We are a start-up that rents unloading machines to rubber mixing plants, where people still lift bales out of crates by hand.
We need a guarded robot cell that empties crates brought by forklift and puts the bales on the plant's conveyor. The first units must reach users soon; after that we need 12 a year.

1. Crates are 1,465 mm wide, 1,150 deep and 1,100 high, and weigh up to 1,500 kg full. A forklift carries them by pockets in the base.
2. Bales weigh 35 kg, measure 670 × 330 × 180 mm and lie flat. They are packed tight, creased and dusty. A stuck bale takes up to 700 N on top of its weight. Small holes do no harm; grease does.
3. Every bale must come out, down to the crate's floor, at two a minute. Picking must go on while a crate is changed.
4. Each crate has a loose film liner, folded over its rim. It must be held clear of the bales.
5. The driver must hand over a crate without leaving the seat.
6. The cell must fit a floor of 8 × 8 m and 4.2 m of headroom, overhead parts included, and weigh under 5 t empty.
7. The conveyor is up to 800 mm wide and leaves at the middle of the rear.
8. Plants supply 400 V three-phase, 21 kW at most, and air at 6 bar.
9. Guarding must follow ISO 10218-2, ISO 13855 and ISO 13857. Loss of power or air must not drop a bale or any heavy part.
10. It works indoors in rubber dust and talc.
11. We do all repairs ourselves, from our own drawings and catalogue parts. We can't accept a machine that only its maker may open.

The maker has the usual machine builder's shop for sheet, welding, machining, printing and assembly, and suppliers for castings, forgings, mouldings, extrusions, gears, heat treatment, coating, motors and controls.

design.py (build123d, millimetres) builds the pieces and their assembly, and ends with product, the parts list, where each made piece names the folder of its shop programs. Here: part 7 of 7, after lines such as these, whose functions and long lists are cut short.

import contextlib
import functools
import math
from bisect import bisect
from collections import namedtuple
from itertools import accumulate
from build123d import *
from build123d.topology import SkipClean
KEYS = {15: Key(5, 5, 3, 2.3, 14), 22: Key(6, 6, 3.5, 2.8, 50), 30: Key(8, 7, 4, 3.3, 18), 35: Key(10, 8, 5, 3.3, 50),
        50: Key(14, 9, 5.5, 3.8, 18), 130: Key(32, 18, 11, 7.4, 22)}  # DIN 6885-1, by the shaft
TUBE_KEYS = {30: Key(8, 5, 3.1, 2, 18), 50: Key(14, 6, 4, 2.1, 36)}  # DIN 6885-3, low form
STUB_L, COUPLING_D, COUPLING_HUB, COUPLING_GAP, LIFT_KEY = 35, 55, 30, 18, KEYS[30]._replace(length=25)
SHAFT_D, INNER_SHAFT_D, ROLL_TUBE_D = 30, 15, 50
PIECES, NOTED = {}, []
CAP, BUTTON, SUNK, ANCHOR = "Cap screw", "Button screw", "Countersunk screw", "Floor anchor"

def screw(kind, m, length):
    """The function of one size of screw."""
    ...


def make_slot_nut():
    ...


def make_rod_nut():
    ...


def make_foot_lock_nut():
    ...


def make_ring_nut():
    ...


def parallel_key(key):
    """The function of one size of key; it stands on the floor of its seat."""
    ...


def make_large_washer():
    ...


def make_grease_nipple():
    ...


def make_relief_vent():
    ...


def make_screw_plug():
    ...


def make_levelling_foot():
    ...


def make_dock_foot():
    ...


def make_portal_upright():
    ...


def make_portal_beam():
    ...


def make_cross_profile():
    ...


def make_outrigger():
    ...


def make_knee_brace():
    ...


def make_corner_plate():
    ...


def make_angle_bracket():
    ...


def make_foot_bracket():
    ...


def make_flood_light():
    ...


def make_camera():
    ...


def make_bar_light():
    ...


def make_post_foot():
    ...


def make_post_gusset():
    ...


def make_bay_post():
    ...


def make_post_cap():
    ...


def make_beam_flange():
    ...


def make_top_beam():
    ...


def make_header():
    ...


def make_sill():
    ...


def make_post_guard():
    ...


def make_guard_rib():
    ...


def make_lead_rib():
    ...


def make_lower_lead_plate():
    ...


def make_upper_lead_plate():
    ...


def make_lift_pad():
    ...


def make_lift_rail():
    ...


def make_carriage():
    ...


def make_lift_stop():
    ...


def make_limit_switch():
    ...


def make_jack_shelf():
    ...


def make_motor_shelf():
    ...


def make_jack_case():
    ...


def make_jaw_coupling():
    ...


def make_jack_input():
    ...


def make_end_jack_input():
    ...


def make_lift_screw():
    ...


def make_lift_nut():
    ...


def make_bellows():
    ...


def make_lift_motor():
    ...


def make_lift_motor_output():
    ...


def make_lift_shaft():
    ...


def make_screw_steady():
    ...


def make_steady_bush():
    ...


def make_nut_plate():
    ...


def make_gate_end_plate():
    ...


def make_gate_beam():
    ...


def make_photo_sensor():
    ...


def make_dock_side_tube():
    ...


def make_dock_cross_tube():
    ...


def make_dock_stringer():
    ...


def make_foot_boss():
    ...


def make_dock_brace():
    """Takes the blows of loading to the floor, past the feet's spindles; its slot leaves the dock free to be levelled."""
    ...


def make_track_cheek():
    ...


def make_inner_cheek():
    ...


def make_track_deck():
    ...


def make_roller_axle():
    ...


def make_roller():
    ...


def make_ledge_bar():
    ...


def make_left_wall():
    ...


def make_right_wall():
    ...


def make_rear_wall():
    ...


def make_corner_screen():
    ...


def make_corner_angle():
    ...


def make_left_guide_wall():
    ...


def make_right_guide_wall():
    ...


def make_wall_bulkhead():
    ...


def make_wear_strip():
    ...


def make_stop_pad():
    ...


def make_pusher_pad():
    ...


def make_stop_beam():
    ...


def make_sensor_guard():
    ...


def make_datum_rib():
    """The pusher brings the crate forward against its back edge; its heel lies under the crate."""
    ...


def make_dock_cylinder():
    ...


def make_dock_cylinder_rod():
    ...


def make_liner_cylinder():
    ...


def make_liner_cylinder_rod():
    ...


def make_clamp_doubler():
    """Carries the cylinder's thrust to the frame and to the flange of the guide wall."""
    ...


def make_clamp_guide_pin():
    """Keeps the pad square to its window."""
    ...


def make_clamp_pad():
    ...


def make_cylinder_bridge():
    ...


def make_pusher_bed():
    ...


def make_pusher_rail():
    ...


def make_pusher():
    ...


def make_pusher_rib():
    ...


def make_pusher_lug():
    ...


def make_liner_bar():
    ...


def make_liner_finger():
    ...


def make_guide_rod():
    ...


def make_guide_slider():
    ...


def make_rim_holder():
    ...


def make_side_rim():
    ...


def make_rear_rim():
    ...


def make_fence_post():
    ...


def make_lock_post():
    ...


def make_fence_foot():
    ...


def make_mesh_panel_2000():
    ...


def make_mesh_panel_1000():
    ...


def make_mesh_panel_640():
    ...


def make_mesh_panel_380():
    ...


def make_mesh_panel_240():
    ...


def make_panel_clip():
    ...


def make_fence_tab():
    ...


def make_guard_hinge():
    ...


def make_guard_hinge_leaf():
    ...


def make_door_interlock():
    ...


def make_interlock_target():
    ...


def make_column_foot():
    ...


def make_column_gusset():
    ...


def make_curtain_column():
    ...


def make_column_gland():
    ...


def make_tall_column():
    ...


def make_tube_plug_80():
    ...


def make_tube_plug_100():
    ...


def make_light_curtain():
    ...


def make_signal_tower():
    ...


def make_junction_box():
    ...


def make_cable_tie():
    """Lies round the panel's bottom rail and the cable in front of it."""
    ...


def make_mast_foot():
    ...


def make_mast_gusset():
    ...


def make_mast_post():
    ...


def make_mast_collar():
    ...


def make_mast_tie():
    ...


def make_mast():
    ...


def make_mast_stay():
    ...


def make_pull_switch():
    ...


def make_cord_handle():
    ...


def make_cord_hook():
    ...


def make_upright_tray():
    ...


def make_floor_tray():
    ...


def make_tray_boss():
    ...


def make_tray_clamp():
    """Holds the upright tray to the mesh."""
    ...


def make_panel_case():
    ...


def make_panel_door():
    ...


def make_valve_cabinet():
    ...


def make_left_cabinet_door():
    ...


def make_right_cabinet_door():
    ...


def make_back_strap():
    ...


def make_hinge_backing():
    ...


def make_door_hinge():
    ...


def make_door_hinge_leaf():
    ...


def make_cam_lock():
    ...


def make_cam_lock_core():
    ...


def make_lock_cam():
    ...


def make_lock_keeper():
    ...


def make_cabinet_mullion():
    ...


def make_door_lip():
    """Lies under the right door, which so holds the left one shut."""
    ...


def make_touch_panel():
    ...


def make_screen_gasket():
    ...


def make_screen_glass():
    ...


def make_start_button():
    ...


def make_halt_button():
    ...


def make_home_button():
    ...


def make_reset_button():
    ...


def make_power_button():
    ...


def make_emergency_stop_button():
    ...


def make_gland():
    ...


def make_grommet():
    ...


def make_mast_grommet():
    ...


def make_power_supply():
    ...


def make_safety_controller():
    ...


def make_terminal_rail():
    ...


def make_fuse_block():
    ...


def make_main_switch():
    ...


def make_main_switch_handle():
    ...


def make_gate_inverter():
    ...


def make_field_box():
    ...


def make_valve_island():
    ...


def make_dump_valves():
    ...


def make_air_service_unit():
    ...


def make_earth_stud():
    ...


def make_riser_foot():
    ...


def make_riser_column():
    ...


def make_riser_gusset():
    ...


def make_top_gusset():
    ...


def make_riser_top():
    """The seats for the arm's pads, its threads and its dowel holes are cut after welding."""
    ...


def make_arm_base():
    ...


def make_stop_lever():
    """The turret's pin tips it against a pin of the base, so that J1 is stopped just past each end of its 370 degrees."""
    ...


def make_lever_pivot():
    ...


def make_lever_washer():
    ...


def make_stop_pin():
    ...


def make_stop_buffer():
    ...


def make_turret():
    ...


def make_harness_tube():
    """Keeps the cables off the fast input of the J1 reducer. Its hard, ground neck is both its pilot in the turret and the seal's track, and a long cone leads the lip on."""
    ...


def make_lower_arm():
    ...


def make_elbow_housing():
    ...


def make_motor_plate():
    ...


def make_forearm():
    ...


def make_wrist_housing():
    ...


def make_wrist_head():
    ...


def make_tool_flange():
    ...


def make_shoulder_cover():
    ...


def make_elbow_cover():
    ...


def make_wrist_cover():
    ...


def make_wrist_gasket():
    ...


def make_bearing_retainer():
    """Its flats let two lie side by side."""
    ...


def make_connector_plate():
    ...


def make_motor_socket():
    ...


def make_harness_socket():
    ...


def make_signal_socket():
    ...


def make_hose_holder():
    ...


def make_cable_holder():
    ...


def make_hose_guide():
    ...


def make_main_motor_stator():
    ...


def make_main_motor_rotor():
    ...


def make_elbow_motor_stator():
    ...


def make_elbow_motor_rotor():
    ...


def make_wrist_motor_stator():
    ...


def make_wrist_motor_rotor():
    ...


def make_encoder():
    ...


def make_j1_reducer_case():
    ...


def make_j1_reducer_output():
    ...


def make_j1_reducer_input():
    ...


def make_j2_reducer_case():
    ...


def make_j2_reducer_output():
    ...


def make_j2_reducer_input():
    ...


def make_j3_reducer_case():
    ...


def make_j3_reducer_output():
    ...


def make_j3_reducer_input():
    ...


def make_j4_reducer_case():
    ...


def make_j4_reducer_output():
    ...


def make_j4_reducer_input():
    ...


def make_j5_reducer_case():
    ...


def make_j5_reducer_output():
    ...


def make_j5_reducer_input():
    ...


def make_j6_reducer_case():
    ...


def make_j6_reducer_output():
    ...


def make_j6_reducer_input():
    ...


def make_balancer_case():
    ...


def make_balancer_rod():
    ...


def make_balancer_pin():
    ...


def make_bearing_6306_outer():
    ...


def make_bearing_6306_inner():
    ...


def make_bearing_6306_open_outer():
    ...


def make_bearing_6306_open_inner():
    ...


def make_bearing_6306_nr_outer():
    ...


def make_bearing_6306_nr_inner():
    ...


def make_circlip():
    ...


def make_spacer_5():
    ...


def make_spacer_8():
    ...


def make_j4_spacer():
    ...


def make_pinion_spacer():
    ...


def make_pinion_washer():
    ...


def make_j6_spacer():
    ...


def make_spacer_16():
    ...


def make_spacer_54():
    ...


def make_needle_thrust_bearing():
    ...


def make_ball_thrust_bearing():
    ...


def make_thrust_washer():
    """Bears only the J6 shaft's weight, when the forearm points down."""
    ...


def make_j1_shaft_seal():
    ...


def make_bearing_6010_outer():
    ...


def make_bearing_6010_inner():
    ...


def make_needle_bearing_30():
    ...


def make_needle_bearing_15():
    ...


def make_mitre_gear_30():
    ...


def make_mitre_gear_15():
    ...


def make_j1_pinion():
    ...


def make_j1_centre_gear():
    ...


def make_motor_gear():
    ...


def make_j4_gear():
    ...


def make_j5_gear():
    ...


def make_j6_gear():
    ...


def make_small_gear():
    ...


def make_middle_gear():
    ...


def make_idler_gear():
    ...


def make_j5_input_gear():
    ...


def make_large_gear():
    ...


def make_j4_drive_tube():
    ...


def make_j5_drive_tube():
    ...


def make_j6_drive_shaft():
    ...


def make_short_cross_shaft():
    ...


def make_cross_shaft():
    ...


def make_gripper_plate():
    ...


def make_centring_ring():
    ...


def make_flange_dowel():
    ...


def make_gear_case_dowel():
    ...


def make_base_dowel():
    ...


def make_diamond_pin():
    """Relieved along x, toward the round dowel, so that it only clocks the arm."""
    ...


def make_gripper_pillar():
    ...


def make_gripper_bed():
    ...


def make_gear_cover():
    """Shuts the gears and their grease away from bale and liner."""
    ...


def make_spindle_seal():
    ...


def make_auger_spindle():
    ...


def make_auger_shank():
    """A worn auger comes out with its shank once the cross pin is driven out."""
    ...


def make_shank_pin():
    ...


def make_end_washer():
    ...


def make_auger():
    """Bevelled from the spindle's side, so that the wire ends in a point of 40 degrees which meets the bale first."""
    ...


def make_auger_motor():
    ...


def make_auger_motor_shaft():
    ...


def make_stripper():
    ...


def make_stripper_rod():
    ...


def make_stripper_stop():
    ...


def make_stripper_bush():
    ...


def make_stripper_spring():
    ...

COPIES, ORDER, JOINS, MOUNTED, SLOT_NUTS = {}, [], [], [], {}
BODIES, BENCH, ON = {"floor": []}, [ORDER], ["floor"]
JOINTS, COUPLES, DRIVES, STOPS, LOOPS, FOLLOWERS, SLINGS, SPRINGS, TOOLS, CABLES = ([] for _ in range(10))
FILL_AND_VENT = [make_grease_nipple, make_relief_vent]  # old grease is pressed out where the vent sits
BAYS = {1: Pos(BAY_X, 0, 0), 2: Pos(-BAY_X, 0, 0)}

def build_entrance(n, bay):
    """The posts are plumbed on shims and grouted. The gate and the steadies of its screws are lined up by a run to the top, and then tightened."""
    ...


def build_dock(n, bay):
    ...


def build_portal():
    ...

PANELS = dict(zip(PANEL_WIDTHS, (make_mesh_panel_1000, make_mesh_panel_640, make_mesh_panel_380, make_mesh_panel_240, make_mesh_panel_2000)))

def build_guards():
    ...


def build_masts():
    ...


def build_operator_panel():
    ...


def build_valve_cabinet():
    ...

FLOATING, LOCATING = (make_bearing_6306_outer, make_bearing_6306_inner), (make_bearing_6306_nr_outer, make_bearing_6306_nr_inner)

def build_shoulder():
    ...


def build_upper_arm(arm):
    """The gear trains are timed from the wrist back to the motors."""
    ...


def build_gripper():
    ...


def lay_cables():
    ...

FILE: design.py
def build_cell():
    build_upper_arm(build_shoulder())
    build_gripper()
    for n, bay in BAYS.items():
        build_dock(n, bay)
        build_entrance(n, bay)
    build_portal()
    build_masts()
    build_guards()
    build_valve_cabinet()
    build_operator_panel()
    lay_cables()


def depth(body):
    """How many joints lie between a body and the floor."""
    return next((1 + depth(j["on"]) for j in JOINTS if j["moves"] == body), 0)


def copies(make):
    return [place * make() for each, place in COPIES.values() if each is make]


if __name__ == "__main__":
    build_cell()
    assembly = Compound(children=[
        *copies(make_slot_nut),  # Slot nut
        *copies(make_rod_nut),  # Rod nut
        *copies(make_foot_lock_nut),  # Foot lock nut
        *copies(make_ring_nut),  # Ring nut
        *copies(make_large_washer),  # Large washer
        *copies(make_grease_nipple),  # Grease nipple
        *copies(make_relief_vent),  # Relief vent
        *copies(make_screw_plug),  # Screw plug
        *copies(make_levelling_foot),  # Levelling foot
        *copies(make_dock_foot),  # Dock foot
        *copies(make_portal_upright),  # Portal upright
        *copies(make_portal_beam),  # Portal beam
        *copies(make_cross_profile),  # Cross profile
        *copies(make_outrigger),  # Outrigger
        *copies(make_knee_brace),  # Knee brace
        *copies(make_corner_plate),  # Corner plate
        *copies(make_angle_bracket),  # Angle bracket
        *copies(make_foot_bracket),  # Foot bracket
        *copies(make_flood_light),  # Flood light
        *copies(make_camera),  # Camera
        *copies(make_bar_light),  # Bar light
        *copies(make_post_foot),  # Post foot
        *copies(make_post_gusset),  # Post gusset
        *copies(make_bay_post),  # Bay post
        *copies(make_post_cap),  # Post cap
        *copies(make_beam_flange),  # Beam flange
        *copies(make_top_beam),  # Top beam
        *copies(make_header),  # Header
        *copies(make_sill),  # Sill
        *copies(make_post_guard),  # Post guard
        *copies(make_guard_rib),  # Guard rib
        *copies(make_lead_rib),  # Lead rib
        *copies(make_lower_lead_plate),  # Lower lead plate
        *copies(make_upper_lead_plate),  # Upper lead plate
        *copies(make_lift_pad),  # Lift pad
        *copies(make_lift_rail),  # Lift rail
        *copies(make_carriage),  # Carriage
        *copies(make_lift_stop),  # Lift stop
        *copies(make_limit_switch),  # Limit switch
        *copies(make_jack_shelf),  # Jack shelf
        *copies(make_motor_shelf),  # Motor shelf
        *copies(make_jack_case),  # Jack case
        *copies(make_jaw_coupling),  # Jaw coupling
        *copies(make_jack_input),  # Jack input
        *copies(make_end_jack_input),  # End jack input
        *copies(make_lift_screw),  # Lift screw
        *copies(make_lift_nut),  # Lift nut
        *copies(make_bellows),  # Bellows
        *copies(make_lift_motor),  # Lift motor
        *copies(make_lift_motor_output),  # Lift motor output
        *copies(make_lift_shaft),  # Lift shaft
        *copies(make_screw_steady),  # Screw steady
        *copies(make_steady_bush),  # Steady bush
        *copies(make_nut_plate),  # Nut plate
        *copies(make_gate_end_plate),  # Gate end plate
        *copies(make_gate_beam),  # Gate beam
        *copies(make_photo_sensor),  # Photo sensor
        *copies(make_dock_side_tube),  # Dock side tube
        *copies(make_dock_cross_tube),  # Dock cross tube
        *copies(make_dock_stringer),  # Dock stringer
        *copies(make_foot_boss),  # Foot boss
        *copies(make_dock_brace),  # Dock brace
        *copies(make_track_cheek),  # Track cheek
        *copies(make_inner_cheek),  # Inner cheek
        *copies(make_track_deck),  # Track deck
        *copies(make_roller_axle),  # Roller axle
        *copies(make_roller),  # Roller
        *copies(make_ledge_bar),  # Ledge bar
        *copies(make_left_wall),  # Left wall
        *copies(make_right_wall),  # Right wall
        *copies(make_rear_wall),  # Rear wall
        *copies(make_corner_screen),  # Corner screen
        *copies(make_corner_angle),  # Corner angle
        *copies(make_left_guide_wall),  # Left guide wall
        *copies(make_right_guide_wall),  # Right guide wall
        *copies(make_wall_bulkhead),  # Wall bulkhead
        *copies(make_wear_strip),  # Wear strip
        *copies(make_stop_pad),  # Stop pad
        *copies(make_pusher_pad),  # Pusher pad
        *copies(make_stop_beam),  # Stop beam
        *copies(make_sensor_guard),  # Sensor guard
        *copies(make_datum_rib),  # Datum rib
        *copies(make_dock_cylinder),  # Dock cylinder
        *copies(make_dock_cylinder_rod),  # Dock cylinder rod
        *copies(make_liner_cylinder),  # Liner cylinder
        *copies(make_liner_cylinder_rod),  # Liner cylinder rod
        *copies(make_clamp_doubler),  # Clamp doubler
        *copies(make_clamp_guide_pin),  # Clamp guide pin
        *copies(make_clamp_pad),  # Clamp pad
        *copies(make_cylinder_bridge),  # Cylinder bridge
        *copies(make_pusher_bed),  # Pusher bed
        *copies(make_pusher_rail),  # Pusher rail
        *copies(make_pusher),  # Pusher
        *copies(make_pusher_rib),  # Pusher rib
        *copies(make_pusher_lug),  # Pusher lug
        *copies(make_liner_bar),  # Liner bar
        *copies(make_liner_finger),  # Liner finger
        *copies(make_guide_rod),  # Guide rod
        *copies(make_guide_slider),  # Guide slider
        *copies(make_rim_holder),  # Rim holder
        *copies(make_side_rim),  # Side rim
        *copies(make_rear_rim),  # Rear rim
        *copies(make_fence_post),  # Fence post
        *copies(make_lock_post),  # Lock post
        *copies(make_fence_foot),  # Fence foot
        *copies(make_mesh_panel_2000),  # Mesh panel 2000
        *copies(make_mesh_panel_1000),  # Mesh panel 1000
        *copies(make_mesh_panel_640),  # Mesh panel 640
        *copies(make_mesh_panel_380),  # Mesh panel 380
        *copies(make_mesh_panel_240),  # Mesh panel 240
        *copies(make_panel_clip),  # Panel clip
        *copies(make_fence_tab),  # Fence tab
        *copies(make_guard_hinge),  # Guard hinge
        *copies(make_guard_hinge_leaf),  # Guard hinge leaf
        *copies(make_door_interlock),  # Door interlock
        *copies(make_interlock_target),  # Interlock target
        *copies(make_column_foot),  # Column foot
        *copies(make_column_gusset),  # Column gusset
        *copies(make_curtain_column),  # Curtain column
        *copies(make_column_gland),  # Column gland
        *copies(make_tall_column),  # Tall column
        *copies(make_tube_plug_80),  # Tube plug 80
        *copies(make_tube_plug_100),  # Tube plug 100
        *copies(make_light_curtain),  # Light curtain
        *copies(make_signal_tower),  # Signal tower
        *copies(make_junction_box),  # Junction box
        *copies(make_cable_tie),  # Cable tie
        *copies(make_mast_foot),  # Mast foot
        *copies(make_mast_gusset),  # Mast gusset
        *copies(make_mast_post),  # Mast post
        *copies(make_mast_collar),  # Mast collar
        *copies(make_mast_tie),  # Mast tie
        *copies(make_mast),  # Mast
        *copies(make_mast_stay),  # Mast stay
        *copies(make_pull_switch),  # Pull switch
        *copies(make_cord_handle),  # Cord handle
        *copies(make_cord_hook),  # Cord hook
        *copies(make_upright_tray),  # Upright tray
        *copies(make_floor_tray),  # Floor tray
        *copies(make_tray_boss),  # Tray boss
        *copies(make_tray_clamp),  # Tray clamp
        *copies(make_panel_case),  # Panel case
        *copies(make_panel_door),  # Panel door
        *copies(make_valve_cabinet),  # Valve cabinet
        *copies(make_left_cabinet_door),  # Left cabinet door
        *copies(make_right_cabinet_door),  # Right cabinet door
        *copies(make_back_strap),  # Back strap
        *copies(make_hinge_backing),  # Hinge backing
        *copies(make_door_hinge),  # Door hinge
        *copies(make_door_hinge_leaf),  # Door hinge leaf
        *copies(make_cam_lock),  # Cam lock
        *copies(make_cam_lock_core),  # Cam lock core
        *copies(make_lock_cam),  # Lock cam
        *copies(make_lock_keeper),  # Lock keeper
        *copies(make_cabinet_mullion),  # Cabinet mullion
        *copies(make_door_lip),  # Door lip
        *copies(make_touch_panel),  # Touch panel
        *copies(make_screen_gasket),  # Screen gasket
        *copies(make_screen_glass),  # Screen glass
        *copies(make_start_button),  # Start button
        *copies(make_halt_button),  # Halt button
        *copies(make_home_button),  # Home button
        *copies(make_reset_button),  # Reset button
        *copies(make_power_button),  # Power button
        *copies(make_emergency_stop_button),  # Emergency stop button
        *copies(make_gland),  # Gland
        *copies(make_grommet),  # Grommet
        *copies(make_mast_grommet),  # Mast grommet
        *copies(make_power_supply),  # Power supply
        *copies(make_safety_controller),  # Safety controller
        *copies(make_terminal_rail),  # Terminal rail
        *copies(make_fuse_block),  # Fuse block
        *copies(make_main_switch),  # Main switch
        *copies(make_main_switch_handle),  # Main switch handle
        *copies(make_gate_inverter),  # Gate inverter
        *copies(make_field_box),  # Field box
        *copies(make_valve_island),  # Valve island
        *copies(make_dump_valves),  # Dump valves
        *copies(make_air_service_unit),  # Air service unit
        *copies(make_earth_stud),  # Earth stud
        *copies(make_riser_foot),  # Riser foot
        *copies(make_riser_column),  # Riser column
        *copies(make_riser_gusset),  # Riser gusset
        *copies(make_top_gusset),  # Top gusset
        *copies(make_riser_top),  # Riser top
        *copies(make_arm_base),  # Arm base
        *copies(make_stop_lever),  # Stop lever
        *copies(make_lever_pivot),  # Lever pivot
        *copies(make_lever_washer),  # Lever washer
        *copies(make_stop_pin),  # Stop pin
        *copies(make_stop_buffer),  # Stop buffer
        *copies(make_turret),  # Turret
        *copies(make_harness_tube),  # Harness tube
        *copies(make_lower_arm),  # Lower arm
        *copies(make_elbow_housing),  # Elbow housing
        *copies(make_motor_plate),  # Motor plate
        *copies(make_forearm),  # Forearm
        *copies(make_wrist_housing),  # Wrist housing
        *copies(make_wrist_head),  # Wrist head
        *copies(make_tool_flange),  # Tool flange
        *copies(make_shoulder_cover),  # Shoulder cover
        *copies(make_elbow_cover),  # Elbow cover
        *copies(make_wrist_cover),  # Wrist cover
        *copies(make_wrist_gasket),  # Wrist gasket
        *copies(make_bearing_retainer),  # Bearing retainer
        *copies(make_connector_plate),  # Connector plate
        *copies(make_motor_socket),  # Motor socket
        *copies(make_harness_socket),  # Harness socket
        *copies(make_signal_socket),  # Signal socket
        *copies(make_hose_holder),  # Hose holder
        *copies(make_cable_holder),  # Cable holder
        *copies(make_hose_guide),  # Hose guide
        *copies(make_main_motor_stator),  # Main motor stator
        *copies(make_main_motor_rotor),  # Main motor rotor
        *copies(make_elbow_motor_stator),  # Elbow motor stator
        *copies(make_elbow_motor_rotor),  # Elbow motor rotor
        *copies(make_wrist_motor_stator),  # Wrist motor stator
        *copies(make_wrist_motor_rotor),  # Wrist motor rotor
        *copies(make_encoder),  # Encoder
        *copies(make_j1_reducer_case),  # J1 reducer case
        *copies(make_j1_reducer_output),  # J1 reducer output
        *copies(make_j1_reducer_input),  # J1 reducer input
        *copies(make_j2_reducer_case),  # J2 reducer case
        *copies(make_j2_reducer_output),  # J2 reducer output
        *copies(make_j2_reducer_input),  # J2 reducer input
        *copies(make_j3_reducer_case),  # J3 reducer case
        *copies(make_j3_reducer_output),  # J3 reducer output
        *copies(make_j3_reducer_input),  # J3 reducer input
        *copies(make_j4_reducer_case),  # J4 reducer case
        *copies(make_j4_reducer_output),  # J4 reducer output
        *copies(make_j4_reducer_input),  # J4 reducer input
        *copies(make_j5_reducer_case),  # J5 reducer case
        *copies(make_j5_reducer_output),  # J5 reducer output
        *copies(make_j5_reducer_input),  # J5 reducer input
        *copies(make_j6_reducer_case),  # J6 reducer case
        *copies(make_j6_reducer_output),  # J6 reducer output
        *copies(make_j6_reducer_input),  # J6 reducer input
        *copies(make_balancer_case),  # Balancer case
        *copies(make_balancer_rod),  # Balancer rod
        *copies(make_balancer_pin),  # Balancer pin
        *copies(make_bearing_6306_outer),  # Bearing 6306 outer
        *copies(make_bearing_6306_inner),  # Bearing 6306 inner
        *copies(make_bearing_6306_open_outer),  # Bearing 6306 open outer
        *copies(make_bearing_6306_open_inner),  # Bearing 6306 open inner
        *copies(make_bearing_6306_nr_outer),  # Bearing 6306 NR outer
        *copies(make_bearing_6306_nr_inner),  # Bearing 6306 NR inner
        *copies(make_circlip),  # Circlip
        *copies(make_spacer_5),  # Spacer 5
        *copies(make_spacer_8),  # Spacer 8
        *copies(make_j4_spacer),  # J4 spacer
        *copies(make_pinion_spacer),  # Pinion spacer
        *copies(make_pinion_washer),  # Pinion washer
        *copies(make_j6_spacer),  # J6 spacer
        *copies(make_spacer_16),  # Spacer 16
        *copies(make_spacer_54),  # Spacer 54
        *copies(make_needle_thrust_bearing),  # Needle thrust bearing
        *copies(make_ball_thrust_bearing),  # Ball thrust bearing
        *copies(make_thrust_washer),  # Thrust washer
        *copies(make_j1_shaft_seal),  # J1 shaft seal
        *copies(make_bearing_6010_outer),  # Bearing 6010 outer
        *copies(make_bearing_6010_inner),  # Bearing 6010 inner
        *copies(make_needle_bearing_30),  # Needle bearing 30
        *copies(make_needle_bearing_15),  # Needle bearing 15
        *copies(make_mitre_gear_30),  # Mitre gear 30
        *copies(make_mitre_gear_15),  # Mitre gear 15
        *copies(make_j1_pinion),  # J1 pinion
        *copies(make_j1_centre_gear),  # J1 centre gear
        *copies(make_motor_gear),  # Motor gear
        *copies(make_j4_gear),  # J4 gear
        *copies(make_j5_gear),  # J5 gear
        *copies(make_j6_gear),  # J6 gear
        *copies(make_small_gear),  # Small gear
        *copies(make_middle_gear),  # Middle gear
        *copies(make_idler_gear),  # Idler gear
        *copies(make_j5_input_gear),  # J5 input gear
        *copies(make_large_gear),  # Large gear
        *copies(make_j4_drive_tube),  # J4 drive tube
        *copies(make_j5_drive_tube),  # J5 drive tube
        *copies(make_j6_drive_shaft),  # J6 drive shaft
        *copies(make_short_cross_shaft),  # Short cross shaft
        *copies(make_cross_shaft),  # Cross shaft
        *copies(make_gripper_plate),  # Gripper plate
        *copies(make_centring_ring),  # Centring ring
        *copies(make_flange_dowel),  # Flange dowel
        *copies(make_gear_case_dowel),  # Gear case dowel
        *copies(make_base_dowel),  # Base dowel
        *copies(make_diamond_pin),  # Diamond pin
        *copies(make_gripper_pillar),  # Gripper pillar
        *copies(make_gripper_bed),  # Gripper bed
        *copies(make_gear_cover),  # Gear cover
        *copies(make_spindle_seal),  # Spindle seal
        *copies(make_auger_spindle),  # Auger spindle
        *copies(make_auger_shank),  # Auger shank
        *copies(make_shank_pin),  # Shank pin
        *copies(make_end_washer),  # End washer
        *copies(make_auger),  # Auger
        *copies(make_auger_motor),  # Auger motor
        *copies(make_auger_motor_shaft),  # Auger motor shaft
        *copies(make_stripper),  # Stripper
        *copies(make_stripper_rod),  # Stripper rod
        *copies(make_stripper_stop),  # Stripper stop
        *copies(make_stripper_bush),  # Stripper bush
        *copies(make_stripper_spring),  # Stripper spring
        *copies(parallel_key(TUBE_KEYS[ROLL_TUBE_D])),  # Parallel key 14x6x36
        *copies(parallel_key(KEYS[INNER_SHAFT_D])),  # Parallel key 5x5x14
        *copies(parallel_key(TUBE_KEYS[SHAFT_D])),  # Parallel key 8x5x18
        *copies(parallel_key(KEYS[SHAFT_D])),  # Parallel key 8x7x18
        *copies(parallel_key(LIFT_KEY)),  # Parallel key 8x7x25
        *copies(screw(BUTTON, 4, 8)),  # Button screw M4x8
        *copies(screw(BUTTON, 4, 10)),  # Button screw M4x10
        *copies(screw(BUTTON, 6, 8)),  # Button screw M6x8
        *copies(screw(BUTTON, 6, 10)),  # Button screw M6x10
        *copies(screw(BUTTON, 6, 12)),  # Button screw M6x12
        *copies(screw(BUTTON, 6, 16)),  # Button screw M6x16
        *copies(screw(BUTTON, 8, 16)),  # Button screw M8x16
        *copies(screw(BUTTON, 8, 20)),  # Button screw M8x20
        *copies(screw(CAP, 4, 16)),  # Cap screw M4x16
        *copies(screw(CAP, 4, 30)),  # Cap screw M4x30
        *copies(screw(CAP, 6, 16)),  # Cap screw M6x16
        *copies(screw(CAP, 6, 20)),  # Cap screw M6x20
        *copies(screw(CAP, 6, 25)),  # Cap screw M6x25
        *copies(screw(CAP, 6, 40)),  # Cap screw M6x40
        *copies(screw(CAP, 8, 16)),  # Cap screw M8x16
        *copies(screw(CAP, 8, 20)),  # Cap screw M8x20
        *copies(screw(CAP, 8, 25)),  # Cap screw M8x25
        *copies(screw(CAP, 8, 30)),  # Cap screw M8x30
        *copies(screw(CAP, 8, 40)),  # Cap screw M8x40
        *copies(screw(CAP, 8, 45)),  # Cap screw M8x45
        *copies(screw(CAP, 8, 80)),  # Cap screw M8x80
        *copies(screw(CAP, 10, 25)),  # Cap screw M10x25
        *copies(screw(CAP, 10, 30)),  # Cap screw M10x30
        *copies(screw(CAP, 10, 35)),  # Cap screw M10x35
        *copies(screw(CAP, 10, 40)),  # Cap screw M10x40
        *copies(screw(CAP, 10, 60)),  # Cap screw M10x60
        *copies(screw(CAP, 12, 25)),  # Cap screw M12x25
        *copies(screw(CAP, 12, 40)),  # Cap screw M12x40
        *copies(screw(CAP, 12, 70)),  # Cap screw M12x70
        *copies(screw(CAP, 12, 80)),  # Cap screw M12x80
        *copies(screw(CAP, 16, 30)),  # Cap screw M16x30
        *copies(screw(CAP, 16, 50)),  # Cap screw M16x50
        *copies(screw(CAP, 16, 60)),  # Cap screw M16x60
        *copies(screw(CAP, 20, 60)),  # Cap screw M20x60
        *copies(screw(SUNK, 4, 12)),  # Countersunk screw M4x12
        *copies(screw(SUNK, 6, 12)),  # Countersunk screw M6x12
        *copies(screw(SUNK, 8, 20)),  # Countersunk screw M8x20
        *copies(screw(SUNK, 8, 25)),  # Countersunk screw M8x25
        *copies(screw(ANCHOR, 8, 60)),  # Floor anchor M8x60
        *copies(screw(ANCHOR, 8, 70)),  # Floor anchor M8x70
        *copies(screw(ANCHOR, 10, 80)),  # Floor anchor M10x80
        *copies(screw(ANCHOR, 12, 100)),  # Floor anchor M12x100
        *copies(screw(ANCHOR, 16, 120)),  # Floor anchor M16x120
        *copies(screw(ANCHOR, 20, 160)),  # Floor anchor M20x160
    ])
    product = {
        "name": "Twin-bay rubber bale picking cell with six-axis robot arm",
        "yearly": 12,
        "pieces": PIECES,
        "bodies": BODIES,
        "joins": JOINS,
        "joints": sorted(JOINTS, key=lambda j: depth(j["moves"])),
        "stops": STOPS,
        "loops": LOOPS,
        "couples": COUPLES,
        "followers": FOLLOWERS,
        "slings": SLINGS,
        "springs": SPRINGS,
        "drives": DRIVES,
        "tools": TOOLS,
        # Supply rails
        #   400 V 3~ 32 A, robot controller in its own cabinet: servo amplifiers (40 A peak J1-J3, 20 A J4-J6, 6 A augers), 24 V 6 A for the brakes,
        #     5 V 2 A for the encoders. Motors and brakes enter at the Motor socket, encoders at Signal socket-1 and -2, the tool at the Harness socket.
        #   400/230 V 3N~ 16 A, inlet of the Field box: a cable of its own through Gland-7 to the Main switch and the Terminal rail (fuses, earth); 10 A in use.
        #     Earth: from there to the inverters, the Power supply and Earth stud-1 in the case, and on to Earth stud-2 in the door.
        #   24 V 20 A, Power supply: Fuse block; 2 A to the Touch panel, 4 A to the Safety controller, 2 x 6 A through Gland-5 to the Field box, 3 A an outlet there.
        #   Air 6 bar, coupling of the Field box: black hose to the Air service unit, Dump valves, one blue tube to each Valve island.
        # Drivers, inputs and cables
        #   J1 to J6: each motor with its brake has a cable (13 mm, in the wrist 10 mm) and each encoder one (6 mm), from the base sockets up the hollow J1 reducer.
        #     Those of J3 to J6 go on in the hose along the lower arm to the sockets of the Hose guide.
        #   Auger motor and bale sensor: auxiliary amplifier and input of the controller; by the two hoses, coiled round J4, looped over J5 and coiled round J6.
        #   Lift motors: a screened cable for motor and brake and one for the encoder, unbroken to their Gate inverter (4 A) through Gland-8 to -11.
        #     The PLC of the Touch panel commands the inverters by the field bus, and lowers a gate with the torque limited.
        #   Cylinders: Valve island of their bay, two 8 mm tubes each: its inputs. Island: bus cable from the Field box.
        #   Light curtains, Door interlock, limit switches, pull switches, dump valves and the robot controller's safe inputs and outputs: Safety controller,
        #     by the Field box and a 24 V trunk through Gland-4. Cameras and lights: 24 V and network at the Field box,
        #     an outlet for each camera (1 A), one for each flood light (2.1 A) and one for the three bar lights (2.5 A).
        #   Signal tower: signal outputs of the Safety controller, by Gland-6 and the Junction box. Buttons: inputs of the Touch panel.
        # Safe stops, each in two channels of the Safety controller
        #   Emergency stop button, Door interlock and outfeed curtain: stop the arm, cut both safe torque off inputs of both inverters, dump the air.
        #   A bay's curtain: cuts that bay's inverter and air, and stops the arm unless its safe zone monitor holds it out of that bay.
        #     The same monitor keeps arm and tool 500 off the fence and 1200 off the outfeed curtain.
        "cables": CABLES,

        "order": ORDER,  # frames are welded and coated in the shop before they are anchored; here each is built where it stands
        "stands": False,
        "mounted": MOUNTED,
        "carries": [{"on": [BODIES[f"roller {n}{track}{k}"][0] for track in "ab" for k in (2, 3, 4, 5)], "newtons": 15000} for n in BAYS],  # a full crate at its datum
        "show": [
            {"move": {"J1": 82, "J6": 82, "gate 2": -490, "pusher 2": -69, "clamp 2a": 61, "clamp 2b": 61}, "seconds": 1.5},
            {"move": {"J2": 37.8, "J3": -3.1, "J5": -34.7, "liner bar 2a": 80, "liner bar 2b": 80, "liner bar 2c": 80}, "seconds": 1.3},
            {"move": {"auger drive": -2040, "stripper": 85, "J2": 40.1, "J3": -1.3, "J5": -38.8}, "seconds": 1},
            {"move": {"J2": 10, "J3": -10, "J5": 0}, "seconds": 1.2},
            {"move": {"J1": 0, "J6": 0, "gate 1": -490}, "seconds": 1.2},
            {"move": {"J2": 73.5, "J3": -27.7, "J5": -45.8}, "seconds": 1},
            {"move": {"auger drive": 0, "stripper": 0, "J2": 71, "J3": -28.1, "J5": -42.9}, "seconds": 1},
            {"move": {"J2": 0, "J3": 0, "J4": 90, "J5": -20}, "seconds": 1.2}],
        "spec": {"grams": 4300000, "volts": 400, "watts": 21000},
    }
